**Kick-off: hand-operated robot tool changer, robot half**

Customers with small handling robots change grippers several times a week. Today they unscrew the gripper and re-teach the robot. They run and repair the robots themselves, so they want a tool changer worked by hand. We are to design the half that stays on the robot. Another team designs the tool half and will take its interface from ours.

**Fit**
- Robot flange ISO 9409-1-50-4-M6.
- At most 30 mm between flange and coupling face; when locked, within 55 mm of the flange axis, tubes apart.
- At most 300 g.
- Our signal module must bolt on. It straddles an 18 mm wide pad, sits on flats 27.5 mm from the axis, and has two M4 screws 24 mm apart.

**Loads and duty**
- Payload 18 kg, centred up to 100 mm off, at 10 m/s²; the coupling must not gape.
- Static ratings without damage: 900 N tension, 100 N m bending, 80 N m torsion.
- The tool returns within 0.05 mm, over 5,000 changes.
- The lock works from −30 to 120 °C; air from −10 to 80 °C.

**Use**
- Lock or release in 5 s, one person, no tools, at most 80 N of hand force. A 150 N heave must do no damage.
- It stays locked without air or power, and a single knock must not release it. Once released, it stays so in any arm attitude.

**Air**
- Six separate passages, vacuum to 8 bar. Three are ready for 4 mm tube; the rest can be connected later.

**Money**
- 1,000 a year, at a factory cost of €180 or less.
- Parts that wear or leak should be replaceable on site with ordinary hand tools.

Processes and suppliers are open.

**Design reasoning**

**What the lock has to hold**

In service the payload pulls with 18 × (9.81 + 10) = 357 N and, at 100 mm, tips with 35.7 N m. Tipping over the 31.5 mm rim, the lock sees 357 + 35,700/31.5 = 1.5 kN. At the static ratings it sees 900 + 100,000/31.5 = 4.1 kN. The metal must survive the second figure. The first only covers full tipping: the 63 by 31.5 mm ring gapes at one edge once the moment passes 9.8 mm times the force on its face, so the clamp must exceed 357 + 35,700/9.8 = 4.0 kN.

**Design decisions**

1. **A bolt across a hollow spigot.** The tool half gets a 31.5 mm spigot that enters a ring, and one steel bolt crosses both. A ball lock would also hold 4.1 kN, but six balls at 680 N each need hardened races in both halves, which works against €180. The ring is 63 mm across, like the flange, and 26 mm thick.

2. **The bolt slides.** A half-round bolt that turns, with a lever on its end, has fewer pieces. That lever would swing about the bolt's axis, across the planes of the wrist and the tool, which are only 26 mm apart. A sliding bolt lets the lever swing parallel to the flange and lie round the rim when shut.

3. **Two tapers do the clamping.** Each 13.95 mm land narrows by 1 in 10 over 9 mm, so its flank can draw the tool half in by 9/20 = 0.45 mm. The slope on one side is 0.05, well under greased friction of about 0.12, so load cannot drive the bolt back. Seats in the spigot lie 0.09 mm nearer the tool than the bolt's axis. This should clamp with about 4 kN, or 2.2 to 5.5 kN over the tolerances: an estimate to be tested. Pulled 12 mm, the bolt puts its 10.95 mm neck and tail in the spigot's 11.5 mm slots.

4. **A toggle moves it.** Pushing the bolt home takes about 4,000 × (0.05 + 0.12 + 0.12) = 1.2 kN.
   - A screw of 1 mm pitch needs 12 turns, too slow for 5 s.
   - A drive with an even ratio, 12 mm in 145°, moves 4.8 mm per radian. With the hand 75 mm from the hinge it needs 1,200 × 4.8/75 = 77 N before pivot friction, too near 80 N.
   - A 6.4 mm crank and 13 mm link give the same stroke, but only 2.5 mm per radian at 15° before dead centre: 1,200 × 2.5/75 = 40 N.

   The lever ends 3° past centre.

5. **The link is bowed.** With the lever open, the line between its eyes passes 2.2 mm from the hinge axis, where a straight 6.5 mm bar would hit the hinge screw. The bow leaves a waist of 4.1 × 4 mm. If 150 N meets a bolt blocked 1 mm early, the link carries 150 × 75/4.1 = 2.7 kN and the waist sees about 700 MPa, bending included. Hence hardened 420 stainless.

6. **The bolt is hardened 420 too.** With all 4.1 kN at mid-span, 35 mm between supports, the neck sees 4,075 × 35/4/129 = 280 MPa. If one wall takes everything, the short upper bearing sees 4,075/(13.95 × 4.25) = 69 MPa. A tight pair's clamp of 5.5 kN raises both by about a third. The slot for the link starts 0.55 mm inside the ring's wall, which keeps the loaded prongs short.

7. **Body, holder and lever in 7075-T6.** A 6 mm index pin, 27.3 mm from the axis, takes the torsion: 80,000/27.3 = 2.9 kN, or 104 MPa in shear. It stands 10.5 mm deep, and the hole's edge sees about 260 MPa. That is the yield of 6082 and roughly half that of 7075. A steel ring this size would by itself weigh more than 300 g.

8. **A separate holder for the hinge.** It saddles the rim on a tongue, two 3 mm dowels and one M5 screw, so the body stays a turned ring. The hinge stands 11 mm beside the screw and pries on it: 2.7 kN × 20/9 = 6 kN in the overload. A class 12.9 M5 can be tightened to about 10 kN.

9. **Two actions to open.** An indexing plunger in the lever stands 2.5 mm deep in the rim; its 3 mm pull frees it. Two wave washers at the hinge brake the open lever. Lever and plunger need about 0.035 × 9.81 × 50 = 17 N mm; the drag is estimated at 80 N mm.

10. **Air beside the lock.** Six seals sit on a 48 mm circle, three on each side. Opposite the lever, radial M5 ports take the tube fittings. Neighbours stand 10.4 mm apart at their seats and are 8 mm across, so they have a hexagon socket inside instead of spanner flats. Behind the lever, M3 ports leave room for fittings up to 6 mm across.

**Making 1,000 a year**

- *Body:* turned from bar, then milled, drilled and anodised. A die-casting tool of some €20,000 would add €20 to each of the first year's pieces, and the bores, ports and faces would still need machining. Every feature must be reachable along the axis or square to it.
- *Holder, lever:* milled from bar and anodised; inside corners carry cutter radii.
- *Cross bolt:* turned, slotted, drilled, hardened, then ground on lands, tapers and tail.
- *Link:* laser-cut, drilled, hardened, eyes ground. One flat thickness, no steps.
- *Hinge screw:* turned 42CrMo4, hardened, ground and nickel-plated. Its shoulder tightens on a pilot's floor in the far cheek, so it does not squeeze the lever.
- *Seals:* moulded nitrile.
- *Bought:* dowels, wave washers, M5 and M3 screws, indexing plunger, push-in fittings.

**Assembly**

1. Press the index pin into the body with retaining compound.
2. Pin the link into the bolt; grease the bolt and slide it in.
3. Turn in the M3 guide screw. Its tip rides in the bolt's groove and stops it turning.
4. Pin the lever to the link, and stick the wave washers in their seats with grease.
5. Press the dowels into the holder, set it over the lever's root, and fit the M5 screw and hinge screw with thread lock.
6. Screw in the plunger, push in the seals, fit the three fittings.

The four M6 flange screws go in from the coupling face. They and the centring ring come in a mounting kit for each robot. There are no cables in this half.

**Check against the brief**

- Flange pattern: met, four holes for M6 and a 6 H7 dowel hole on a 50 mm circle. Module seat: met, an 18 mm pad, flats at 27.5 mm and two M4 threads 24 mm apart.
- Thickness: met, 26 of 30 mm.
- Radius when locked: met, 47.7 of 55 mm, over the plunger's knob.
- Mass: about 250 g estimated; to be weighed.
- Payload without gaping: missed. It takes 4.0 kN, plus about 0.2 kN with air on one side only, and the clamp can be as low as 2.2 kN. At 120 °C it falls further: across the 14 mm bolt an aluminium spigot outgrows the steel by 14 × 100 × 13/1,000,000 = 0.018 mm, over a third of the 0.05 mm that clamps. The seats must lie nearer the tool, to closer tolerances, so that every pair clamps with 4.2 kN, hot ones too; the offset and the added hand force have to be worked out.
- Static ratings: not yet shown. The bolt's 280 MPa, or a third more, is far below the 1,000 MPa and over at which hardened 420 yields. But only 1.4 mm of wall parts the index pin's hole from a flange screw's counterbore: its stress must be worked out before release, and the whole proved by test. At full tension and bending the faces gape, as closing them would take 900 + 100,000/9.8 = 11 kN.
- Return within 0.05 mm: to be tested. An H7/g6 spigot alone could have 0.05 mm of play, so bore and spigot are H6/g5: costlier, but with 0.016 + 0.020 = 0.036 mm at most. That leaves 0.014 mm for index pin and wear.
- 5,000 changes: to be tested.
- Lock temperature: to be tested. Air from −10 to 80 °C: met, but with no margin, as these are the limits of the seals and fittings.
- 5 s and 80 N: one pull and one swing, 40 to 60 N estimated at the present clamp. Lifting its whole spread by 2 kN would end at 7.5 kN and 40 × 7.5/4 = 75 N before pivot friction, too near 80 N, so the closer tolerances must hold it down; to be tested.
- 150 N heave: missed near dead centre. Worked above for a bolt blocked 1 mm early; a block nearer the end loads the toggle harder. At 15° the M5 sees 150 × 75/2.5 × 20/9 = 10 kN, all its preload. Larger parts won't do: an M6 there would leave 0.4 mm of wall beside a flange screw's hole. A preloaded spring in the toggle must give above the closing force and below the 2.7 kN worked above; its room has to be found, and the heave tested.
- Locked without air or power: met, with a slope of 0.05 against friction of 0.12 and the toggle 3° past centre. A single knock: met, as the plunger's pin, 2.5 mm deep in the rim, must be pulled before the lever can swing.
- Stays open: to be tested.
- Six passages, three with 4 mm fittings: met; leakage under vacuum and at 8 bar to be tested.
- €180: not costed; the prices of all pieces and the assembly time must be added up before release. Bar stock, the laser-cut link and bought pins and plunger serve it.
- Repair on site: partly met. Seals, fittings and plunger change with hand tools. Bolt, link and lever need their pins driven out. The index pin is bonded in, so a 3.2 mm hole from the robot side lets a 3 mm punch drive it out, with the changer off the robot. Worn bores mean a new body, because it has no bushes. Question to the buyer: may worn bores cost a new body?

Also open: the guide groove takes 3.6 mm out of the upper taper's loaded side, so the pressure on the rest must be worked out for the new clamp. The hinge screw has only about 2 mm of M3 thread, so it relies on thread lock; its tightening torque has to be set to suit. With the lock open, little more than 1 mm of the bolt's tail remains in its bore; the 5,000 changes must show that this edge doesn't wear.

**To do next**

The model that follows has none of these changes yet.

1. Before release: settle the clamp, which the tool half copies, and the spring that a heave calls for.
2. Also before release: get the buyer's answer on worn bores, as bushes would change the body.
3. Also before release: work out the stress in the wall beside the index pin's hole, and add up the cost.

design.py (build123d, millimetres) builds the pieces and their assembly, and ends with product, the parts list, where each made piece names the folder of its shop programs. Its other words: bodies: what moves as one, the first standing still; joins: how the copies of a body hold; joints: a tree, each at 0 in the pose drawn; after: joints that move first; holds_by: the pair that keeps a setting, or hand, or load; stops: copies that meet at the end of a range; loops: pins that close a linkage; order: each copy with the way it comes from, and how far; show: about six seconds of the product at work; stands: false if it is held, hung or bolted down; mounted: what a wall, door or bench holds; part_of: the larger machine; yearly: how many are made in a year; spec: the ratings, loads, sizes and flows of such a product; tools: tool points with their payload; tolerances: datums, sizes and fits that matter, by piece.

FILE: design.py
"""Manual robot tool changer, size 63: the robot half.

A hand lever, a link and a stepped cross bolt make a toggle. Shut, the bolt's two tapers are wedged into the walls of
the tool half's spigot and clamp the faces together; open, its neck and tail stand in the spigot's keyhole slots,
and the tool comes off.
Body, holder and lever are drawn about the flange axis: x toward the lever, y along the bolt, z toward the tool.
"""
import math

from build123d import *


def polar(radius, degrees):
    return radius * math.cos(math.radians(degrees)), radius * math.sin(math.radians(degrees))


# Body. Its robot side mates with ISO 9409-1-50-4-M6: 63 outside, 6 H7 dowel hole, 4 x M6 on 50.
BODY_D, BODY_T = 63, 26
RIM_R, FACE_Z = BODY_D / 2, BODY_T / 2
BORE_D, BORE_LEAD = 31.5, 1.8
# A stepped centring ring, 33 h6 here and 31.5 h6 in the robot's recess, is shut in between this seat's shoulder and the flange.
CENTRING_D, CENTRING_DEPTH = 33, 2.5  # H7; the ring comes with the mounting screws, in the kit for each robot
EDGE, MOUTH, BREAK = 0.3, 0.3, 0.15  # chamfers: edges, holes that fit, other holes
PITCH_R, MOUNT_ANGLES = 25, (45, 135, 225, 315)
MOUNT_CBORE_D = 11
MOUNT_D, MOUNT_CBORE_DEPTH = 6.6, 7
DOWEL_D, DOWEL_DEPTH, DOWEL_AT = 6, 6, polar(PITCH_R, 270)
PAD_W, FLAT_Y = 18, -27.5  # the electrical module straddles the pad and sits on the two flats
MODULE_X, MODULE_THREAD, MODULE_TAP_DEPTH, MODULE_DRILL_DEPTH = 12, 4, 6.5, 8
INDEX_D, INDEX_PROUD, INDEX_AT = 6, 5.5, (11, 25)
INDEX_L = 16  # like the holder's dowels it sits H7/m6, 0.012 tight at most, with retaining compound
INDEX_DEPTH = INDEX_L - INDEX_PROUD
PUNCH_D = 3.2  # from the robot side, for a 3 mm punch that drives the index pin out
DOWEL_LEAD, DOWEL_LEAD_ANGLE = {3: 0.5, 6: 1.2}, 15  # ISO 8734
TAP_DRILL, THREAD_PITCH = {3: 2.5, 4: 3.3, 5: 4.2, 8: 7.25}, {3: 0.5, 4: 0.7, 5: 0.8, 8: 0.75}  # M8 has the fine pitch

# Six air passages: three from radial M5 ports, three from radial M3 ports behind the lever.
AIR_R, AIR_STEP = 24, 20
PORT_ANGLES = (180 - AIR_STEP, 180, 180 + AIR_STEP)
REAR_ANGLES = (-AIR_STEP, 0, AIR_STEP)
AIR_D = 2.5
SEAL_POCKET_D = 7
SEAL_POCKET_DEPTH, UNDERCUT_D, UNDERCUT_W = 4, 7.5, 2  # the seal's bead snaps into the undercut
PORT_Z, PORT_THREAD = -2, 5
PORT_SPOT_D, PORT_SEAT_R, PORT_TAP_DEPTH, PORT_DRILL_DEPTH = 9, 30, 4.7, 7
REAR_Z, REAR_THREAD = -9.6, 3  # M3 push-in fittings up to 6 across pass between the lever and the robot's flange
REAR_SPOT_D, REAR_SEAT_R, REAR_TAP_DEPTH = 5.2, 31.2, 4.5

# Face seal. It meets a seat 7 across and 1.3 deep in the tool half, which squeezes its nose by 0.5
SEAL_D, SEAL_SHOULDER, SEAL_NOSE_D, SEAL_TIP_D, SEAL_PROUD, SEAL_ROUND = 6.9, 0.5, 5.6, 5, 1.8, 0.5
BEAD_D, BEAD_LEAD = 8.2, 1.4  # squeezed in the undercut

# Push-in fitting, M5 for 4 mm tube
FITTING_D, FITTING_L, TUBE_D = 8, 11.5, 4
FITTING_STUD_L, GASKET_D, GASKET_T = 3.5, 7.5, 0.5
RELEASE_D, RELEASE_NARROW, RELEASE_T, RELEASE_GAP = 9.5, 8.5, 1.6, 0.7
RELEASE_SHANK_D, RELEASE_SHANK_L, RELEASE_BARB, RELEASE_BARB_L, TUBE_DEPTH = 5.6, 4, 0.4, 1, 9.5

# Toggle
PIVOT = (0, 39.5)
CRANK, OVER_CENTRE, LINK_L = 6.4, 3, 13  # shut, the crank stands 3 degrees past dead centre
OPEN_ANGLE, STOP_ANGLE = 145, 79  # open, the lever lies on the holder with its back at 79 degrees
PIVOT_D, PIN_D, RUN_PLAY = 4, 3, 0.05


def crank_pin(lever_angle):
    x, y = polar(CRANK, lever_angle - OVER_CENTRE - 90)
    return PIVOT[0] + x, PIVOT[1] + y


def bolt_pin_y(lever_angle):
    x, y = crank_pin(lever_angle)
    return y - math.sqrt(LINK_L**2 - x**2)


def link_tilt(lever_angle):
    return math.degrees(math.acos(crank_pin(lever_angle)[0] / LINK_L))


CRANK_AT, BOLT_PIN_Y = crank_pin(0), bolt_pin_y(0)
STROKE = bolt_pin_y(OPEN_ANGLE) - BOLT_PIN_Y
LINK_W, LINK_T, LINK_EYE_D = 6.5, 4, PIN_D + RUN_PLAY
LINK_HOLLOW_R, LINK_BACK_R = 4.7, 25  # it is bowed: its hollow clears the pivot screw when the lever is open, its back the body's notch on the way
CRANK_PIN_L, PIN_L = 12, 10
OVERSIZE = 0.01  # of the link's two m6 pins, which are a light press in H7 holes of lever and bolt: 0.002 to 0.018

# The tool half's spigot is 31.5 g5, hollow and slotted. Each wall has a 1 in 10 seat that matches the bolt's taper there.
# The seats lie 0.09 nearer the tool than the bolt's axis: 0.04 takes up the play, and 0.05 clamps the faces with about 4 kN.
SPIGOT_HOLLOW_D, SPIGOT_SLOT_W = 18.5, 11.5

# Cross bolt, by its heights from the flange axis when locked.
# Its two tapers draw the tool half in by 0.4, side by side, and tighten in the last 1 mm of the stroke, as the toggle straightens.
LAND_D, NECK_D = 14, 11
TAPER, TAPER_L = 1 / 10, 9  # on the diameter; it locks itself
UPPER_TAPER_TOP = round(math.sqrt(BORE_D**2 - SPIGOT_SLOT_W**2) / 2, 1)
LOWER_TAPER_TOP = -round(math.sqrt(SPIGOT_HOLLOW_D**2 - SPIGOT_SLOT_W**2) / 2, 1)
CONE_D, CONE_STEP, SHOULDER_L = 12.2, 0.3, 1
NECK_TOP, NECK_BOTTOM = 3.2, -5.4
BOLT_END, BOLT_CHAMFER, TAIL_TOP = -31, 0.5, LOWER_TAPER_TOP - TAPER_L - CONE_STEP
JOURNAL_TOP, BOLT_TOP, BOLT_HEAD_D, BOLT_HEAD_CHAMFER = 20, 23.2, 12.4, 0.8  # the head rises between the holder's cheeks
SLOT_W = 4.5  # for the link, in lever and bolt
BOLT_SLOT_Y, BOLT_SLOT_ROOT_R = 16.3, 1  # the fork's root lies inside the body's wall
GUIDE_THREAD, GUIDE_L, GUIDE_HEAD_D, GUIDE_HEAD_H, GUIDE_KEY, GUIDE_KEY_DEPTH = 3, 5, 5.7, 1.65, 2, 1.1  # ISO 7380
GUIDE_Y, GUIDE_CBORE_D, GUIDE_SUNK, GROOVE_W, GROOVE_DEPTH = 20.8, 6, 2.4, 3.6, 1.7
GROOVE_OVERRUN = 0.5  # the guide screw keeps the bolt in, but takes none of the toggle's force
GROOVE_END = round(GUIDE_Y - STROKE - GROOVE_OVERRUN, 1)
LAND_BORE_END, RELIEF_D, RELIEF_Y = -17, 17, 29  # in the body
NOTCH_W, NOTCH_X, NOTCH_Y = 5, 6.1, 26.5  # in the body, for the link's back; x: the centre of its round end

# Lever
LEVER_W, LEVER_OUT_R, LEVER_ROUND = 12.5, 41.5, 1
LEVER_RELIEF = 0.4  # its hollow is wider than the rim, and lands on it opposite the fittings
LEVER_IN_R = RIM_R + LEVER_RELIEF
LEVER_END_X, TIP_R, HEEL_R = 22.5, 3.3, 2
ROOT_R, ROOT_BLEND_R = 4, 5
LOBE_R = 3.5
LEVER_SLOT_X = 3.5  # the centre of the slot's round end
WAVE_D, WAVE_BORE, WAVE_T = 9, 4.3, 0.5  # DIN 137 B4: one on each side, whose drag holds the lever where it is left
WAVE_SEAT_D, WAVE_SEAT_DEPTH, WAVE_ROOM = 9.2, 0.4, 0.7

# Holder
HOLDER_LEFT, HOLDER_NOSE_R, HOLDER_CORNER_R, HOLDER_T, HOLDER_ROUND = -20, 4.5, 3, 24, 1
SADDLE_GAP, BOLT_ROOM_D, BOLT_ROOM_X, BOLT_ROOM_Y = 0.2, 15, 0.25, 32.2
HOLDER_TOP_R, SADDLE_R = PIVOT[1] + HOLDER_NOSE_R, RIM_R + SADDLE_GAP
GAP_W = LEVER_W + 2 * (WAVE_ROOM - WAVE_SEAT_DEPTH)
STOP_AT = Vector(PIVOT) + (Vector(polar(LEVER_OUT_R, STOP_ANGLE)) - PIVOT).rotate(Axis.Z, OPEN_ANGLE)
STOP_FACING = STOP_ANGLE + OPEN_ANGLE - 180
BRIDGE_X, BRIDGE_CORNER_R, SCREW_SEAT_Y, SEAT_Y, SEAT_W, TONGUE_PLAY = -6.6, 2.6, 34.5, 24.4, 12, 0.3
HOLDER_PIN_X, HOLDER_PIN_Z, HOLDER_PIN_PROUD, HOLDER_PIN_SLIP_D = -16.8, 3.3, 3, 3.03  # two dowels set it on the body
SCREW_X, SCREW_CBORE_D, SCREW_WINDOW_W = -11, 9.5, 6  # the counterbore opens into the gap
SCREW_HEAD_D, SCREW_HEAD_H, SCREW_KEY, SCREW_KEY_DEPTH = 8.5, 5, 4, 2.75  # ISO 4762, class 12.9
SCREW_THREAD, SCREW_L, SCREW_HOLE_D, SCREW_TAP_DEPTH, SCREW_DRILL_DEPTH = 5, 18, 5.3, 9.2, 10.4

# Pivot screw: a fitted shoulder screw through both cheeks. Its head runs in the near one, and its shoulder is tightened
# on the floor of a pilot in the far one, so that it squeezes neither the cheeks nor the lever.
PIVOT_HEAD_D, PIVOT_CSK_D, PIVOT_SUNK, SOCKET_AF = 5, 6, 0.2, 2.5
PIVOT_HEAD_L, PIVOT_PILOT_DEPTH, PIVOT_THREAD, PIVOT_RELIEF_D, PIVOT_RELIEF_L = 4.7, 2.2, 3, 2.3, 1
SOCKET_DEPTH, SOCKET_PILOT_D, SOCKET_PILOT_DEPTH = 2.5, 2.55, 3
PIVOT_SEAT_Z = -GAP_W / 2 - PIVOT_PILOT_DEPTH
PIVOT_L, PIVOT_SHOULDER_L = HOLDER_T - PIVOT_SUNK, HOLDER_T / 2 - PIVOT_SUNK - PIVOT_SEAT_Z

# Safety pin: a bought indexing plunger with its own spring, by its radii from the flange axis
SAFETY_ANGLE = -30
COLLAR_D, COLLAR_AF, COLLAR_SPOT_D, COLLAR_SEAT_R, COLLAR_TOP_R = 9.5, 9, 9.8, 41.1, 43
KNOB_D, KNOB_T, KNOB_TOP_R, KNOB_DOME, KNOB_NECK_D, KNOB_NECK_L = 11, 2.3, 47.7, 0.3, 6, 1
SLEEVE_THREAD, SLEEVE_BORE, SLEEVE_END_R, SLEEVE_FLOOR_R, SLEEVE_RELIEF_D, RUN_OUT = 8, 5.5, 31.8, 41, 7, 1.2
NOSE_D, NOSE_CHAMFER, NOSE_TIP_R, PISTON_R, STEM_D, PULL = 4, 0.5, 29, 32.2, 3.5, 3
CATCH_D, CATCH_DEPTH = 5, 3.5  # in the body's rim

ON_BASE = (Align.CENTER, Align.CENTER, Align.MIN)


def radial(angle, radius, z=0):
    """A plane that faces outward, at that radius from the flange axis."""
    return Plane((*polar(radius, angle), z), x_dir=(0, 0, 1), z_dir=(*polar(1, angle), 0))


def across_bolt(x, y, way=1):
    """A plane square to the bolt, facing the holder's end (1) or the pad's (-1)."""
    return Plane((x, y, 0), x_dir=(1, 0, 0), z_dir=(0, way, 0))


def corner(sketch, x, y):
    return sketch.vertices().sort_by_distance((x, y, 0))[0]


def make_body():
    coupling_face, robot_face = Plane.XY.offset(FACE_Z), Plane((0, 0, -FACE_Z), x_dir=(1, 0, 0), z_dir=(0, 0, -1))
    with BuildPart() as body:
        with BuildSketch(Plane.XZ) as ring:
            with Locations((BORE_D / 2, 0)):
                Rectangle(RIM_R - BORE_D / 2, BODY_T, align=(Align.MIN, Align.CENTER))
            with Locations((0, -FACE_Z)):
                Rectangle(CENTRING_D / 2, CENTRING_DEPTH, align=Align.MIN, mode=Mode.SUBTRACT)
            chamfer(ring.vertices().group_by(Axis.X)[-1], EDGE)
            chamfer(corner(ring, BORE_D / 2, FACE_Z), BORE_LEAD)
            chamfer(corner(ring, CENTRING_D / 2, -FACE_Z), MOUTH)
        revolve(axis=Axis.Z)

        # Coupling face: mounting holes, index pin, seal pockets and air passages
        with Locations(coupling_face):
            with Locations(*[polar(PITCH_R, a) for a in MOUNT_ANGLES]):
                CounterSinkHole(MOUNT_CBORE_D / 2, MOUNT_CBORE_D / 2 + BREAK, MOUNT_CBORE_DEPTH, 90)
                Hole(MOUNT_D / 2)
            with Locations(INDEX_AT):
                CounterSinkHole(INDEX_D / 2, INDEX_D / 2 + MOUTH, INDEX_DEPTH, 90)
                Hole(PUNCH_D / 2)
            with Locations(*[polar(AIR_R, a) for a in PORT_ANGLES + REAR_ANGLES]):
                CounterSinkHole(SEAL_POCKET_D / 2, SEAL_POCKET_D / 2 + BREAK, SEAL_POCKET_DEPTH, 90)
                with Locations((0, 0, -SEAL_POCKET_DEPTH)):
                    Cylinder(UNDERCUT_D / 2, UNDERCUT_W, align=ON_BASE, mode=Mode.SUBTRACT)
            with Locations(*[polar(AIR_R, a) for a in PORT_ANGLES]):
                Hole(AIR_D / 2, FACE_Z - PORT_Z)
            with Locations(*[polar(AIR_R, a) for a in REAR_ANGLES]):
                Hole(AIR_D / 2, FACE_Z - REAR_Z + AIR_D / 2)
        with Locations(*[radial(a, PORT_SEAT_R, PORT_Z) for a in PORT_ANGLES]):
            Cylinder(PORT_SPOT_D / 2, RIM_R - PORT_SEAT_R + 1, align=ON_BASE, mode=Mode.SUBTRACT)
            CounterSinkHole(PORT_THREAD / 2, PORT_THREAD / 2 + BREAK, PORT_TAP_DEPTH, 90)
            Hole(TAP_DRILL[PORT_THREAD] / 2, PORT_DRILL_DEPTH)
        with Locations(*[radial(a, REAR_SEAT_R, REAR_Z) for a in REAR_ANGLES]):
            Cylinder(REAR_SPOT_D / 2, RIM_R - REAR_SEAT_R + 1, align=ON_BASE, mode=Mode.SUBTRACT)
            CounterSinkHole(REAR_THREAD / 2, REAR_THREAD / 2 + BREAK, REAR_TAP_DEPTH, 90)
            Hole(TAP_DRILL[REAR_THREAD] / 2, REAR_SEAT_R - AIR_R)

        # Robot side: dowel hole and the guide screw's seat
        with Locations(robot_face.shift_origin((*DOWEL_AT, -FACE_Z))):
            CounterSinkHole(DOWEL_D / 2, DOWEL_D / 2 + MOUTH, DOWEL_DEPTH, 90)
        with Locations(robot_face.shift_origin((0, GUIDE_Y, -FACE_Z))):
            Hole(GUIDE_CBORE_D / 2, GUIDE_SUNK)
            with Locations((0, 0, -GUIDE_SUNK)):
                CounterSinkHole(GUIDE_THREAD / 2, GUIDE_THREAD / 2 + MOUTH, FACE_Z - GUIDE_SUNK, 90)

        # Cross bore, with room for the lever's crank and the link; the holder's seat runs into it
        with Locations(across_bolt(0, RELIEF_Y)):
            Cylinder(RELIEF_D / 2, RIM_R, align=ON_BASE, mode=Mode.SUBTRACT)
            CounterSinkHole(LAND_D / 2, LAND_D / 2 + MOUTH, RELIEF_Y - LAND_BORE_END, 90)
        with Locations(across_bolt(0, LAND_BORE_END)):
            CounterSinkHole(NECK_D / 2, NECK_D / 2 + MOUTH, RIM_R, 90)
        with BuildSketch(across_bolt(0, NOTCH_Y)):
            SlotCenterPoint((0, 0), (NOTCH_X, 0), NOTCH_W)
        extrude(amount=RIM_R, mode=Mode.SUBTRACT)
        with Locations(across_bolt(0, SEAT_Y)):
            Box(RIM_R, SEAT_W, RIM_R, align=(Align.MAX, Align.CENTER, Align.MIN), mode=Mode.SUBTRACT)
        with Locations(across_bolt(SCREW_X, SEAT_Y)):
            CounterSinkHole(SCREW_THREAD / 2, SCREW_THREAD / 2 + MOUTH, SCREW_TAP_DEPTH, 90)
            Hole(TAP_DRILL[SCREW_THREAD] / 2, SCREW_DRILL_DEPTH)
        with Locations(across_bolt(HOLDER_PIN_X, SEAT_Y)), GridLocations(0, 2 * HOLDER_PIN_Z, 1, 2):
            CounterSinkHole(HOLDER_PIN_SLIP_D / 2, PIN_D / 2 + MOUTH, SEAT_Y - polar(PITCH_R, MOUNT_ANGLES[0])[1], 90)

        # Module pad and its flats
        with BuildSketch():
            with Locations(*[(side * (PAD_W + RIM_R) / 2, FLAT_Y) for side in (1, -1)]):
                Rectangle(RIM_R, RIM_R, align=(Align.CENTER, Align.MAX))
        extrude(amount=FACE_Z, both=True, mode=Mode.SUBTRACT)
        with Locations(*[across_bolt(side * MODULE_X, FLAT_Y, -1) for side in (1, -1)]):
            Hole(MODULE_THREAD / 2, MODULE_TAP_DEPTH)
            Hole(TAP_DRILL[MODULE_THREAD] / 2, MODULE_DRILL_DEPTH)

        # Catch of the safety pin
        with Locations(radial(SAFETY_ANGLE, RIM_R)):
            Hole(CATCH_D / 2, CATCH_DEPTH)
    return body.part


def holder_outline():
    """A cheek of the holder: it saddles the rim, and its nose is round about the pivot."""
    with BuildSketch() as cheek:
        with Locations((HOLDER_LEFT, 0)):
            Rectangle(-HOLDER_LEFT, HOLDER_TOP_R + 1, align=Align.MIN)
        Circle(HOLDER_TOP_R, mode=Mode.INTERSECT)
        Rectangle(HOLDER_NOSE_R, PIVOT[1], align=Align.MIN)
        with Locations(PIVOT):
            Circle(HOLDER_NOSE_R)
        fillet(corner(cheek, HOLDER_LEFT, HOLDER_TOP_R), HOLDER_CORNER_R)
        Circle(SADDLE_R, mode=Mode.SUBTRACT)
    return cheek.sketch


def make_holder():
    with BuildPart() as holder:
        extrude(holder_outline(), amount=HOLDER_T / 2, both=True)
        saddle = holder.edges().filter_by(GeomType.CIRCLE).filter_by(lambda e: abs(e.radius - SADDLE_R) < 1e-3)
        fillet(holder.edges().filter_by(Plane.XY).filter_by(lambda e: e not in saddle), HOLDER_ROUND)

        # The tongue lies in the body's seat and takes the screw's force
        with BuildSketch(Plane.YZ.offset(HOLDER_LEFT)) as tongue:
            with Locations((SEAT_Y, 0)):
                Rectangle(SCREW_SEAT_Y - SEAT_Y, SEAT_W - TONGUE_PLAY, align=(Align.MIN, Align.CENTER))
            chamfer(tongue.vertices().group_by(Axis.X)[0], MOUTH)
        extrude(amount=HOLDER_NOSE_R - HOLDER_LEFT)
        with Locations(across_bolt(HOLDER_PIN_X, SEAT_Y, -1)), GridLocations(0, 2 * HOLDER_PIN_Z, 1, 2):
            CounterSinkHole(PIN_D / 2, PIN_D / 2 + MOUTH, PIN_L - HOLDER_PIN_PROUD, 90)

        # The gap for the lever ends in a ramp that stops it. The bolt rises into a recess, whose cone leads the wave washers in.
        with BuildSketch(across_bolt(BRIDGE_X, SEAT_Y)):
            RectangleRounded(RIM_R, GAP_W, BRIDGE_CORNER_R, align=(Align.MIN, Align.CENTER))
        extrude(amount=RIM_R, mode=Mode.SUBTRACT)
        with Locations(Plane(STOP_AT, x_dir=(0, 0, 1), z_dir=polar(1, STOP_FACING))):
            Box(GAP_W, RIM_R, RIM_R, align=ON_BASE, mode=Mode.SUBTRACT)
        with Locations(across_bolt(BOLT_ROOM_X, BOLT_ROOM_Y, -1)):
            Cylinder(BOLT_ROOM_D / 2, BOLT_ROOM_Y - SEAT_Y, align=ON_BASE, mode=Mode.SUBTRACT)
        with Locations(across_bolt(BOLT_ROOM_X, BOLT_ROOM_Y)):
            Cone(BOLT_ROOM_D / 2, 0, BOLT_ROOM_D / 2, align=ON_BASE, mode=Mode.SUBTRACT)
        with Locations(across_bolt(SCREW_X, SCREW_SEAT_Y)):
            Cylinder(SCREW_CBORE_D / 2, RIM_R, align=ON_BASE, mode=Mode.SUBTRACT)
            Box(-SCREW_X, SCREW_WINDOW_W, RIM_R, align=(Align.MIN, Align.CENTER, Align.MIN), mode=Mode.SUBTRACT)
            Hole(SCREW_HOLE_D / 2)

        # Pivot: the head's bore in the near cheek, pilot and thread in the far one
        with Locations((*PIVOT, HOLDER_T / 2)):
            CounterSinkHole(PIVOT_HEAD_D / 2, PIVOT_CSK_D / 2, HOLDER_T / 2, 90)
            Hole(PIVOT_D / 2, HOLDER_T / 2 - PIVOT_SEAT_Z)
            Hole(PIVOT_THREAD / 2)
    return holder.part


def lever_outline():
    """The bow that follows the rim, with the root round the pivot and the crank's lobe under it."""
    with BuildSketch() as bow:
        Circle(LEVER_OUT_R)
        with Locations((-LEVER_RELIEF, 0)):
            Circle(LEVER_IN_R, mode=Mode.SUBTRACT)
        Polygon((0, 0), (LEVER_END_X, 0), (LEVER_END_X, -BODY_D), (BODY_D, -BODY_D), (BODY_D, BODY_D), (0, BODY_D), align=None, mode=Mode.INTERSECT)
        with Locations(PIVOT):
            Circle(ROOT_R)
        with Locations(CRANK_AT):
            Circle(LOBE_R)
        back = 180 - OVER_CENTRE + math.degrees(math.asin((ROOT_R - LOBE_R) / CRANK))
        Polygon(PIVOT, Vector(PIVOT) + polar(ROOT_R, back), Vector(CRANK_AT) + polar(LOBE_R, back), CRANK_AT, align=None)
        fillet([corner(bow, ROOT_R, LEVER_OUT_R), corner(bow, LOBE_R, LEVER_IN_R)], ROOT_BLEND_R)
        fillet(corner(bow, LEVER_END_X, -LEVER_OUT_R), TIP_R)
        fillet(corner(bow, LEVER_END_X, -LEVER_END_X), HEEL_R)
    return bow.sketch


def make_lever():
    with BuildPart() as lever:
        extrude(lever_outline(), amount=LEVER_W / 2, both=True)
        fillet(lever.edges().filter_by(Plane.XY), LEVER_ROUND)
        for side in (1, -1):
            with Locations(Plane((*PIVOT, side * LEVER_W / 2), z_dir=(0, 0, side))):
                Hole(WAVE_SEAT_D / 2, WAVE_SEAT_DEPTH)
                with Locations((0, 0, -WAVE_SEAT_DEPTH)):
                    CounterSinkHole(PIVOT_D / 2, PIVOT_D / 2 + BREAK, LEVER_W / 2, 90)
            with Locations(Plane((*CRANK_AT, side * LEVER_W / 2), z_dir=(0, 0, side))):
                CounterSinkHole(PIN_D / 2, PIN_D / 2 + BREAK, LEVER_W / 2, 90)

        # Slot for the link
        with BuildSketch(across_bolt(0, SEAT_Y)):
            SlotCenterPoint((-ROOT_R, 0), (LEVER_SLOT_X, 0), SLOT_W)
        extrude(amount=RIM_R, mode=Mode.SUBTRACT)

        # Seat of the safety pin
        with Locations(radial(SAFETY_ANGLE, COLLAR_SEAT_R)):
            Cylinder(COLLAR_SPOT_D / 2, 1, align=ON_BASE, mode=Mode.SUBTRACT)
            CounterSinkHole(SLEEVE_THREAD / 2, SLEEVE_THREAD / 2 + BREAK, LEVER_OUT_R - RIM_R + 1, 90)
    return lever.part


def bolt_profile():
    """Radius and height of the bolt's corners, from its tail to its head."""
    land, neck, head = (LAND_D - RUN_PLAY) / 2, (NECK_D - RUN_PLAY) / 2, BOLT_HEAD_D / 2
    small = land - TAPER * TAPER_L / 2
    return [
        (neck - BOLT_CHAMFER, BOLT_END), (neck, BOLT_END + BOLT_CHAMFER), (neck, TAIL_TOP),
        (small, LOWER_TAPER_TOP - TAPER_L), (land, LOWER_TAPER_TOP), (land, NECK_BOTTOM - SHOULDER_L),
        (neck, NECK_BOTTOM), (neck, NECK_TOP), (CONE_D / 2, NECK_TOP + CONE_STEP),
        (small, UPPER_TAPER_TOP - TAPER_L), (land, UPPER_TAPER_TOP), (land, JOURNAL_TOP),
        (head, JOURNAL_TOP + land - head), (head, BOLT_TOP - BOLT_HEAD_CHAMFER), (head - BOLT_HEAD_CHAMFER, BOLT_TOP),
    ]


def make_cross_bolt():
    with BuildPart() as bolt:
        with BuildSketch(Plane.XZ):
            Polygon((0, BOLT_END), *bolt_profile(), (0, BOLT_TOP), align=None)
        revolve(axis=Axis.Z)
        with BuildSketch(Plane.YZ):
            with Locations((0, BOLT_SLOT_Y)):
                RectangleRounded(SLOT_W, LAND_D, BOLT_SLOT_ROOT_R, align=(Align.CENTER, Align.MIN))
        extrude(amount=LAND_D, both=True, mode=Mode.SUBTRACT)
        with Locations(Plane((0, 0, BOLT_PIN_Y), z_dir=(0, 1, 0))):
            Hole(PIN_D / 2)

        # Groove for the guide screw, on the robot side
        with BuildSketch(Plane.XZ.offset(GROOVE_DEPTH - LAND_D / 2)):
            SlotCenterPoint((0, BOLT_TOP), (0, GROOVE_END), GROOVE_W)
        extrude(amount=-GROOVE_DEPTH, mode=Mode.SUBTRACT)
    return bolt.part


def link_corners():
    """Where the hollow and the back run into the eye at +x."""
    eye, r = Vector(LINK_L / 2, 0), LINK_W / 2
    hollow = Vector(0, math.sqrt((LINK_HOLLOW_R + r) ** 2 - eye.X**2))
    back = Vector(0, math.sqrt((LINK_BACK_R - r) ** 2 - eye.X**2))
    return eye + (hollow - eye).normalized() * r, eye - (back - eye).normalized() * r


def make_link():
    hollow, back = link_corners()
    with BuildPart() as link:
        with BuildSketch():
            with BuildLine():
                RadiusArc((-hollow.X, hollow.Y), hollow, -LINK_HOLLOW_R)
                RadiusArc(back, (-back.X, back.Y), LINK_BACK_R)
                mirror(ThreePointArc(hollow, ((LINK_L + LINK_W) / 2, 0), back), Plane.YZ)
            make_face()
        extrude(amount=LINK_T)
        with GridLocations(LINK_L, 0, 2, 1):
            Hole(LINK_EYE_D / 2)
        chamfer([e for face in link.faces().filter_by(Plane.XY) for eye in face.inner_wires() for e in eye.edges()], MOUTH)
    return link.part


def pivot_profile():
    """Radius and height of the pivot screw's corners, from its tip to its head's face at z = 0."""
    thread, relief, journal, head = PIVOT_THREAD / 2, PIVOT_RELIEF_D / 2, (PIVOT_D - RUN_PLAY) / 2, (PIVOT_HEAD_D - RUN_PLAY) / 2
    shoulder, thread_end = -PIVOT_SHOULDER_L, -PIVOT_SHOULDER_L - PIVOT_RELIEF_L
    return [
        (relief, -PIVOT_L), (thread, thread - relief - PIVOT_L), (thread, thread_end), (relief, thread_end), (relief, shoulder),
        (journal - BREAK, shoulder), (journal, shoulder + DOWEL_LEAD[PIN_D]), (journal, journal - head - PIVOT_HEAD_L),
        (head, -PIVOT_HEAD_L), (head, -MOUTH), (head - MOUTH, 0),
    ]


def make_pivot_screw():
    with BuildPart() as screw:
        with BuildSketch(Plane.XZ):
            Polygon((0, -PIVOT_L), *pivot_profile(), (0, 0), align=None)
        revolve(axis=Axis.Z)
        Hole(SOCKET_PILOT_D / 2, SOCKET_PILOT_DEPTH)
        with BuildSketch():
            RegularPolygon(SOCKET_AF / 2, 6, major_radius=False)
        extrude(amount=-SOCKET_DEPTH, mode=Mode.SUBTRACT)
    return screw.part


def make_face_seal():
    """z = 0 is the coupling face."""
    foot = -SEAL_POCKET_DEPTH
    with BuildPart() as seal:
        with BuildSketch(Plane.XZ) as wall:
            Polygon((AIR_D / 2, foot), (SEAL_D / 2 - SEAL_ROUND, foot), (BEAD_D / 2, foot + BEAD_LEAD), (BEAD_D / 2, foot + UNDERCUT_W),
                    (SEAL_D / 2, foot + UNDERCUT_W), (SEAL_D / 2, 0), (SEAL_D / 2 - SEAL_SHOULDER, SEAL_SHOULDER),
                    (SEAL_NOSE_D / 2, SEAL_SHOULDER), (SEAL_TIP_D / 2, SEAL_PROUD), (AIR_D / 2, SEAL_PROUD), align=None)
            fillet(wall.vertices().group_by(Axis.Y)[-1], SEAL_ROUND)
        revolve(axis=Axis.Z)
    return seal.part


# Bought parts. The safety pin's two parts lie along z, at their radii from the flange axis.
def make_safety_sleeve():
    thread, relief, collar, thread_end = SLEEVE_THREAD / 2, SLEEVE_RELIEF_D / 2, COLLAR_D / 2, COLLAR_SEAT_R - RUN_OUT
    with BuildPart() as sleeve:
        with BuildSketch(Plane.XZ):
            Polygon((0, SLEEVE_END_R), (relief, SLEEVE_END_R), (thread, SLEEVE_END_R + thread - relief), (thread, thread_end), (relief, thread_end),
                    (relief, COLLAR_SEAT_R), (collar, COLLAR_SEAT_R), (collar, COLLAR_TOP_R - EDGE), (collar - EDGE, COLLAR_TOP_R), (0, COLLAR_TOP_R), align=None)
        revolve(axis=Axis.Z)
        with Locations(Plane((0, 0, SLEEVE_END_R), z_dir=(0, 0, -1))):
            CounterSinkHole(SLEEVE_BORE / 2, SLEEVE_BORE / 2 + BREAK, SLEEVE_FLOOR_R - SLEEVE_END_R, 90)
            Hole(STEM_D / 2)

        # Spanner flats
        with Locations((0, 0, COLLAR_SEAT_R)), GridLocations(COLLAR_AF + COLLAR_D, 0, 2, 1):
            Box(COLLAR_D, COLLAR_D, COLLAR_TOP_R - COLLAR_SEAT_R, align=ON_BASE, mode=Mode.SUBTRACT)
    return sleeve.part


def make_safety_plunger():
    nose, piston, stem, neck, rim = NOSE_D / 2, (SLEEVE_BORE - RUN_PLAY) / 2, (STEM_D - RUN_PLAY) / 2, KNOB_NECK_D / 2, KNOB_D / 2
    stop, crown = SLEEVE_FLOOR_R - PULL, KNOB_TOP_R - KNOB_DOME
    with BuildPart() as plunger:
        with BuildSketch(Plane.XZ):
            with BuildLine():
                side = Polyline((0, KNOB_TOP_R), (0, NOSE_TIP_R), (nose - NOSE_CHAMFER, NOSE_TIP_R), (nose, NOSE_TIP_R + NOSE_CHAMFER), (nose, PISTON_R),
                                (piston, PISTON_R), (piston, stop), (stem, stop), (stem, COLLAR_TOP_R), (neck, COLLAR_TOP_R),
                                (neck, COLLAR_TOP_R + KNOB_NECK_L), (rim, crown - KNOB_T), (rim, crown - EDGE), (rim - EDGE, crown))
                TangentArc(side @ 0, side @ 1, tangent=(1, 0))
            make_face()
        revolve(axis=Axis.Z)
    return plunger.part


# The fitting's three parts stand on the port's seat, z = 0.
def make_fitting():
    top = GASKET_T + FITTING_L
    with BuildPart() as fitting:
        with Locations((0, 0, GASKET_T)):
            Cylinder(FITTING_D / 2, FITTING_L, align=ON_BASE)
        chamfer(fitting.edges().filter_by(GeomType.CIRCLE), EDGE)
        with Locations((0, 0, -FITTING_STUD_L)):
            Cylinder(PORT_THREAD / 2, FITTING_STUD_L + GASKET_T, align=ON_BASE)
        chamfer(fitting.edges().sort_by(Axis.Z)[0], EDGE)
        with Locations((0, 0, top)):
            CounterBoreHole(TUBE_D / 2, RELEASE_SHANK_D / 2, RELEASE_SHANK_L, TUBE_DEPTH)
        with Locations((0, 0, top - RELEASE_SHANK_L)):
            Cylinder(RELEASE_SHANK_D / 2 + RELEASE_BARB, RELEASE_GAP + RELEASE_BARB_L, align=ON_BASE, mode=Mode.SUBTRACT)
        with BuildSketch():
            RegularPolygon(SOCKET_AF / 2, 6, major_radius=False)
        extrude(amount=top, both=True, mode=Mode.SUBTRACT)
    return fitting.part


def make_release_ring():
    top = GASKET_T + FITTING_L
    with BuildPart() as ring:
        with BuildSketch(Plane.XY.offset(top + RELEASE_GAP)):
            Ellipse(RELEASE_NARROW / 2, RELEASE_D / 2)
        extrude(amount=RELEASE_T)
        fillet(ring.edges().filter_by(GeomType.ELLIPSE), EDGE)
        with Locations((0, 0, top + RELEASE_GAP - RELEASE_SHANK_L)):
            Cylinder(RELEASE_SHANK_D / 2, RELEASE_SHANK_L, align=ON_BASE)
            Cylinder(RELEASE_SHANK_D / 2 + RELEASE_BARB, RELEASE_BARB_L, align=ON_BASE)
        with Locations((0, 0, top + RELEASE_GAP + RELEASE_T)):
            CounterSinkHole((TUBE_D + RUN_PLAY) / 2, TUBE_D / 2 + MOUTH, counter_sink_angle=90)
    return ring.part


def make_washer(outside, bore, thickness):
    with BuildPart() as washer:
        Cylinder(outside / 2, thickness, align=ON_BASE)
        Hole(bore / 2)
    return washer.part


def make_dowel(d, length, oversize=0):
    r, lead = (d + oversize) / 2, DOWEL_LEAD[d]
    end = r - lead * math.tan(math.radians(DOWEL_LEAD_ANGLE))
    with BuildPart() as dowel:
        with BuildSketch(Plane.XZ):
            Polygon((0, 0), (end, 0), (r, lead), (r, length - lead), (end, length), (0, length), align=None)
        revolve(axis=Axis.Z)
    return dowel.part


def make_holder_screw():
    with BuildPart() as screw:
        Cylinder(SCREW_HEAD_D / 2, SCREW_HEAD_H, align=ON_BASE)
        with Locations((0, 0, -SCREW_L)):
            Cylinder(SCREW_THREAD / 2, SCREW_L, align=ON_BASE)
        ends = screw.edges().filter_by(GeomType.CIRCLE).sort_by(Axis.Z)
        chamfer([ends[0], ends[-1]], SCREW_THREAD / 10)
        with BuildSketch(Plane.XY.offset(SCREW_HEAD_H)):
            RegularPolygon(SCREW_KEY / 2, 6, major_radius=False)
        extrude(amount=-SCREW_KEY_DEPTH, mode=Mode.SUBTRACT)
    return screw.part


def make_guide_screw():
    thread, head, crown = GUIDE_THREAD / 2, GUIDE_HEAD_D / 2, 0.6 * GUIDE_KEY
    with BuildPart() as screw:
        with BuildSketch(Plane.XZ):
            with BuildLine():
                side = Polyline((crown, GUIDE_HEAD_H), (0, GUIDE_HEAD_H), (0, -GUIDE_L), (thread - EDGE, -GUIDE_L), (thread, EDGE - GUIDE_L),
                                (thread, 0), (head, 0), (head, EDGE))
                RadiusArc(side @ 0, side @ 1, GUIDE_THREAD)
            make_face()
        revolve(axis=Axis.Z)
        with BuildSketch(Plane.XY.offset(GUIDE_HEAD_H)):
            RegularPolygon(GUIDE_KEY / 2, 6, major_radius=False)
        extrude(amount=-GUIDE_KEY_DEPTH, mode=Mode.SUBTRACT)
    return screw.part


HOME = Location((0, 0, RIM_R), (90, 0, 0))
FLIP = Location((0, 0, 0), (180, 0, 0))
SAFETY = HOME * radial(SAFETY_ANGLE, 0).location
PORTS = [HOME * radial(a, PORT_SEAT_R, PORT_Z).location for a in PORT_ANGLES]

if __name__ == "__main__":
    wave_washer, pin, seal = make_washer(WAVE_D, WAVE_BORE, WAVE_T), make_dowel(PIN_D, PIN_L), make_face_seal()
    fitting, release_ring, gasket = make_fitting(), make_release_ring(), make_washer(GASKET_D, PORT_THREAD, GASKET_T)
    sides = [HOME * Location(PIVOT), HOME * Location(PIVOT) * FLIP]
    assembly = Compound(children=[
        HOME * make_body(),  # Body-1
        HOME * make_holder(),  # Holder-1
        HOME * make_lever(),  # Lever-1
        Location((0, 0, RIM_R)) * make_cross_bolt(),  # Cross bolt-1
        HOME * Location((CRANK_AT[0] / 2, (CRANK_AT[1] + BOLT_PIN_Y) / 2, -LINK_T / 2), link_tilt(0)) * make_link(),  # Link-1
        HOME * Location((*CRANK_AT, -CRANK_PIN_L / 2)) * make_dowel(PIN_D, CRANK_PIN_L, OVERSIZE),  # Crank pin-1
        HOME * Location((0, BOLT_PIN_Y, -PIN_L / 2)) * make_dowel(PIN_D, PIN_L, OVERSIZE),  # Bolt pin-1
        HOME * Location((*PIVOT, HOLDER_T / 2 - PIVOT_SUNK)) * make_pivot_screw(),  # Pivot screw, thread lock-1
        *[side * Location((0, 0, LEVER_W / 2 - WAVE_SEAT_DEPTH)) * wave_washer for side in sides],  # Wave washer
        *[HOME * across_bolt(HOLDER_PIN_X, SEAT_Y - HOLDER_PIN_PROUD).location * Location((0, s * HOLDER_PIN_Z)) * pin for s in (1, -1)],  # Holder pin
        HOME * across_bolt(SCREW_X, SCREW_SEAT_Y).location * make_holder_screw(),  # Holder screw, thread lock-1
        HOME * Location((0, GUIDE_Y, GUIDE_SUNK - FACE_Z)) * FLIP * make_guide_screw(),  # Guide screw, thread lock-1
        HOME * Location((*INDEX_AT, FACE_Z - INDEX_DEPTH)) * make_dowel(INDEX_D, INDEX_L),  # Index pin-1
        SAFETY * make_safety_sleeve(),  # Safety sleeve, thread lock-1
        SAFETY * make_safety_plunger(),  # Safety plunger-1
        *[HOME * Location((*polar(AIR_R, a), FACE_Z)) * seal for a in PORT_ANGLES + REAR_ANGLES],  # Face seal
        *[port * fitting for port in PORTS],  # Fitting
        *[port * release_ring for port in PORTS],  # Release ring
        *[port * gasket for port in PORTS],  # Fitting gasket
    ])


def point(x, y, z=0):
    """A point of the changer's own frame, where it stands."""
    return [x, -z, y + RIM_R]


def copies(name, count):
    return [f"{name}-{k + 1}" for k in range(count)]


def outward(angle):
    x, y = polar(1, angle)
    return [x, 0, y]


def threaded(male, d, start, end):
    return {"male": male, "d": d, "pitch": THREAD_PITCH[d], "from": start, "to": end}


def hardened_pin(d, length, kind="dowel pin ISO 8734"):
    return {"bought": f"hardened {kind} {d:g} m6 x {length}, C1", "material": "stainless steel 420", "finish": "stainless steel"}


SLEEVE, PLUNGER = "Safety sleeve, thread lock-1", "Safety plunger-1"
TOOL_SIDE, ROBOT_SIDE, UP, DOWN = [0, -1, 0], [0, 1, 0], [0, 0, 1], [0, 0, -1]
TENSION, BENDING, TORSION, AIR_BAR = 900, 100e3, 80e3, 8  # ratings in N, N mm and bar
HAND, DRAW_IN = 150, 400  # N: a hand's full force on the lever, and the push on the bolt that lifts a full load against the air
PUSH_IN = "push-in fitting M5 for 4 mm tube, hexagon socket, -1 to 10 bar"
INDEXING_PLUNGER = "indexing plunger M8 x 0.75 with mushroom knob, pin 4, stroke 3, spring 5 to 9 N"

product = {
    "name": "Manual robot tool changer, size 63, robot half",
    "yearly": 1000,
    "part_of": "robot arm",
    "stands": False,
    "mounted": ["Body-1"],
    "pieces": {
        "Body": {"folder": "body", "material": "aluminium 7075-T6", "finish": "#161618 anodised"},
        "Holder": {"folder": "holder", "material": "aluminium 7075-T6", "finish": "#161618 anodised",
                   "threads": [threaded(False, PIVOT_THREAD, [*PIVOT, PIVOT_SEAT_Z], [*PIVOT, -HOLDER_T / 2])]},
        "Lever": {"folder": "lever", "material": "aluminium 7075-T6", "finish": "#0f62a8 anodised",
                  "threads": [threaded(False, SLEEVE_THREAD, [*polar(COLLAR_SEAT_R, SAFETY_ANGLE), 0], [*polar(SLEEVE_END_R, SAFETY_ANGLE), 0])]},
        "Cross bolt": {"folder": "cross_bolt", "material": "stainless steel 420", "finish": "stainless steel"},
        "Link": {"folder": "link", "material": "stainless steel 420", "finish": "stainless steel"},
        "Pivot screw, thread lock": {"folder": "pivot_screw", "material": "alloy steel 42CrMo4", "finish": "nickel",
                                     "threads": [threaded(True, PIVOT_THREAD, [0, 0, -PIVOT_L], [0, 0, -PIVOT_SHOULDER_L - PIVOT_RELIEF_L])]},
        "Face seal": {"folder": "face_seal", "material": "rubber NBR", "finish": "black rubber"},
        "Crank pin": hardened_pin(PIN_D + OVERSIZE, CRANK_PIN_L, "oversize dowel pin"),
        "Bolt pin": hardened_pin(PIN_D + OVERSIZE, PIN_L, "oversize dowel pin"),
        "Holder pin": hardened_pin(PIN_D, PIN_L),
        "Index pin": hardened_pin(INDEX_D, INDEX_L),
        "Wave washer": {"bought": "DIN137 M4", "material": "stainless spring steel 301", "finish": "stainless steel"},
        "Holder screw, thread lock": {"bought": "ISO4762 M5x18", "finish": "blackened steel"},
        "Guide screw, thread lock": {"bought": "ISO7380 M3x5", "finish": "blackened steel"},
        "Safety sleeve, thread lock": {"bought": INDEXING_PLUNGER, "material": "stainless steel 303", "finish": "polished stainless steel",
                                       "threads": [threaded(True, SLEEVE_THREAD, [0, 0, SLEEVE_END_R], [0, 0, COLLAR_SEAT_R - RUN_OUT])]},
        "Safety plunger": {"bought": INDEXING_PLUNGER, "material": "stainless steel 303", "finish": "polished stainless steel"},
        "Fitting": {"bought": PUSH_IN, "material": "brass C360", "finish": "nickel", "grams": 3,
                    "threads": [threaded(True, PORT_THREAD, [0, 0, 0], [0, 0, -FITTING_STUD_L])]},
        "Release ring": {"bought": PUSH_IN, "material": "acetal (POM)", "finish": "#2a96ee plastic", "grams": 0.2},
        "Fitting gasket": {"bought": PUSH_IN, "material": "rubber NBR", "finish": "black rubber", "grams": 0.02},
    },
    "bodies": {
        "body": ["Body-1", "Holder-1"],
        "lever": ["Lever-1", "Crank pin-1", SLEEVE, *copies("Wave washer", 2)],
        "link": ["Link-1"],
        "bolt": ["Cross bolt-1", "Bolt pin-1"],
        "plunger": [PLUNGER],
    },
    "joins": [
        ["Index pin-1", "Body-1", "press"],
        ["Crank pin-1", "Lever-1", "press"],
        ["Bolt pin-1", "Cross bolt-1", "press"],
        *[[pin, "Holder-1", "press"] for pin in copies("Holder pin", 2)],
        *[[seal, "Body-1", "snap"] for seal in copies("Face seal", 6)],
    ],
    # The lever drives; link and bolt follow it through the loop.
    "joints": [
        {"name": "lever", "type": "hinge", "on": "body", "moves": "lever", "at": point(*PIVOT), "axis": TOOL_SIDE, "range": [0, OPEN_ANGLE],
         "after": {"safety pin": PULL}, "holds_by": [PLUNGER, "Body-1"]},
        {"name": "link", "type": "hinge", "on": "lever", "moves": "link", "at": point(*CRANK_AT), "axis": TOOL_SIDE, "range": [link_tilt(OPEN_ANGLE) - link_tilt(0) - OPEN_ANGLE, 0]},
        {"name": "cross bolt", "type": "slide", "on": "body", "moves": "bolt", "at": point(0, BOLT_PIN_Y), "axis": UP, "range": [bolt_pin_y(OVER_CENTRE) - BOLT_PIN_Y, STROKE]},
        {"name": "safety pin", "type": "slide", "on": "lever", "moves": "plunger", "at": point(*polar(LEVER_OUT_R, SAFETY_ANGLE)), "axis": outward(SAFETY_ANGLE),
         "range": [0, PULL]},  # it is also free to turn about its axis
    ],
    "loops": [{"between": ["link", "bolt"], "at": point(0, BOLT_PIN_Y), "axis": TOOL_SIDE}],
    "stops": [
        {"joint": "lever", "at": 0, "between": ["Lever-1", "Body-1"]},
        {"joint": "lever", "at": OPEN_ANGLE, "between": ["Lever-1", "Holder-1"]},
        {"joint": "safety pin", "at": 0, "between": [PLUNGER, SLEEVE]},
        {"joint": "safety pin", "at": PULL, "between": [PLUNGER, SLEEVE]},
    ],
    # No drive, cable or board: a hand works the lock, and signals pass through a module that is sold apart.
    "tools": [{"on": "Body-1", "at": point(0, 0, FACE_Z), "payload_kg": 18}],
    "order": [
        {"put": ["Body-1"]},
        {"put": ["Index pin-1"], "from": TOOL_SIDE, "travel": 15},
        {"group": "bolt", "steps": [
            {"put": ["Cross bolt-1"]},
            {"put": ["Link-1"], "from": UP, "travel": 15},
            {"put": ["Bolt pin-1"], "from": TOOL_SIDE, "travel": 20},
        ]},
        {"put": ["@bolt"], "from": UP, "travel": 70},
        {"put": ["Guide screw, thread lock-1"], "from": ROBOT_SIDE, "travel": 12},
        {"put": ["Lever-1"], "from": outward(20), "travel": 50},
        {"put": ["Crank pin-1"], "from": TOOL_SIDE, "travel": 25},
        {"put": ["Wave washer-1"], "from": TOOL_SIDE, "travel": 12},  # greased, in their seats
        {"put": ["Wave washer-2"], "from": ROBOT_SIDE, "travel": 12},
        {"group": "holder", "steps": [
            {"put": ["Holder-1"]},
            {"put": copies("Holder pin", 2), "from": DOWN, "travel": 12},
        ]},
        {"put": ["@holder"], "from": UP, "travel": 30},
        {"put": ["Holder screw, thread lock-1"], "from": UP, "travel": 35},
        {"put": ["Pivot screw, thread lock-1"], "from": TOOL_SIDE, "travel": 30},
        {"put": [SLEEVE, PLUNGER], "from": outward(SAFETY_ANGLE), "travel": 20},
        *[{"put": [seal], "from": TOOL_SIDE, "travel": 12} for seal in copies("Face seal", 6)],
        *[{"put": [f"Fitting-{k}", f"Release ring-{k}", f"Fitting gasket-{k}"], "from": outward(a), "travel": 15} for k, a in enumerate(PORT_ANGLES, 1)],
    ],
    "spec": {
        "grams": 250,
        "celsius": [-30, 120],  # the lock's range; the fittings and the nitrile seals hold air from -10 to 80
        "mates": [["Body-1", "PCD 50"]],
        "loads": [
            # A bending moment tips the tool half over the rim and pulls on the bolt; the index pin takes the torsion.
            {"on": "Cross bolt-1", "newtons": round(TENSION + BENDING / RIM_R), "way": TOOL_SIDE, "at": point(0, BORE_D / 3)},
            {"on": "Index pin-1", "newtons": round(TORSION / math.hypot(*INDEX_AT)), "way": [INDEX_AT[1], 0, -INDEX_AT[0]], "at": point(*INDEX_AT, FACE_Z + INDEX_PROUD / 2)},
            {"joint": "lever", "newtons": HAND},
            {"in": "Body-1", "bar": AIR_BAR},
        ],
        "work": [{"drive": "lever", "by": "hand", "out": "cross bolt", "travel": round(STROKE, 1), "newtons": DRAW_IN}],
        "flows": [
            *[{"of": "air", "bar": AIR_BAR, "in": point(*polar(PORT_SEAT_R + FITTING_L - 1, a), PORT_Z), "out": point(*polar(AIR_R, a), FACE_Z + 1), "bore": 2} for a in PORT_ANGLES],
            *[{"of": "air", "bar": AIR_BAR, "in": point(*polar(REAR_SEAT_R - 1, a), REAR_Z), "out": point(*polar(AIR_R, a), FACE_Z + 1), "bore": 2} for a in REAR_ANGLES],
        ],
    },
    "tolerances": {
        "Body": {"general": "ISO 2768-mK", "datums": [[0, -PITCH_R, FACE_Z], [BORE_D / 2, 0, 0], [*INDEX_AT, FACE_Z - 2]], "features": [
            {"at": [BORE_D / 2, 0, 0], "size": "H6", "ra": 0.8},
            {"at": [*INDEX_AT, FACE_Z - 2], "size": "H7", "position": 0.04},
            {"at": [*DOWEL_AT, 2 - FACE_Z], "size": "H7", "position": 0.1},
            {"at": [CENTRING_D / 2, 0, 1 - FACE_Z], "size": "H7", "position": 0.04},
            {"at": [LAND_D / 2, JOURNAL_TOP, 0], "size": "H7", "position": 0.03, "ra": 0.8},
            {"at": [NECK_D / 2, FLAT_Y, 0], "size": "H7", "position": 0.03, "ra": 0.8},
        ]},
        # The tapers are ground with the journal and the tail, and checked in a ring gauge.
        "Cross bolt": {"general": "ISO 2768-fH", "features": [
            {"at": [(LAND_D - RUN_PLAY) / 2, 0, UPPER_TAPER_TOP + 1], "size": "js6", "ra": 0.4},
            {"at": [(NECK_D - RUN_PLAY) / 2, 0, FLAT_Y], "size": "js6", "ra": 0.4},
        ]},
    },
    "show": [
        {"move": {"safety pin": PULL}, "seconds": 0.6},
        {"move": {"lever": OPEN_ANGLE}, "seconds": 2.4},
        {"move": {"lever": 0}, "seconds": 2.4},
        {"move": {"safety pin": 0}, "seconds": 0.6},
    ],
}
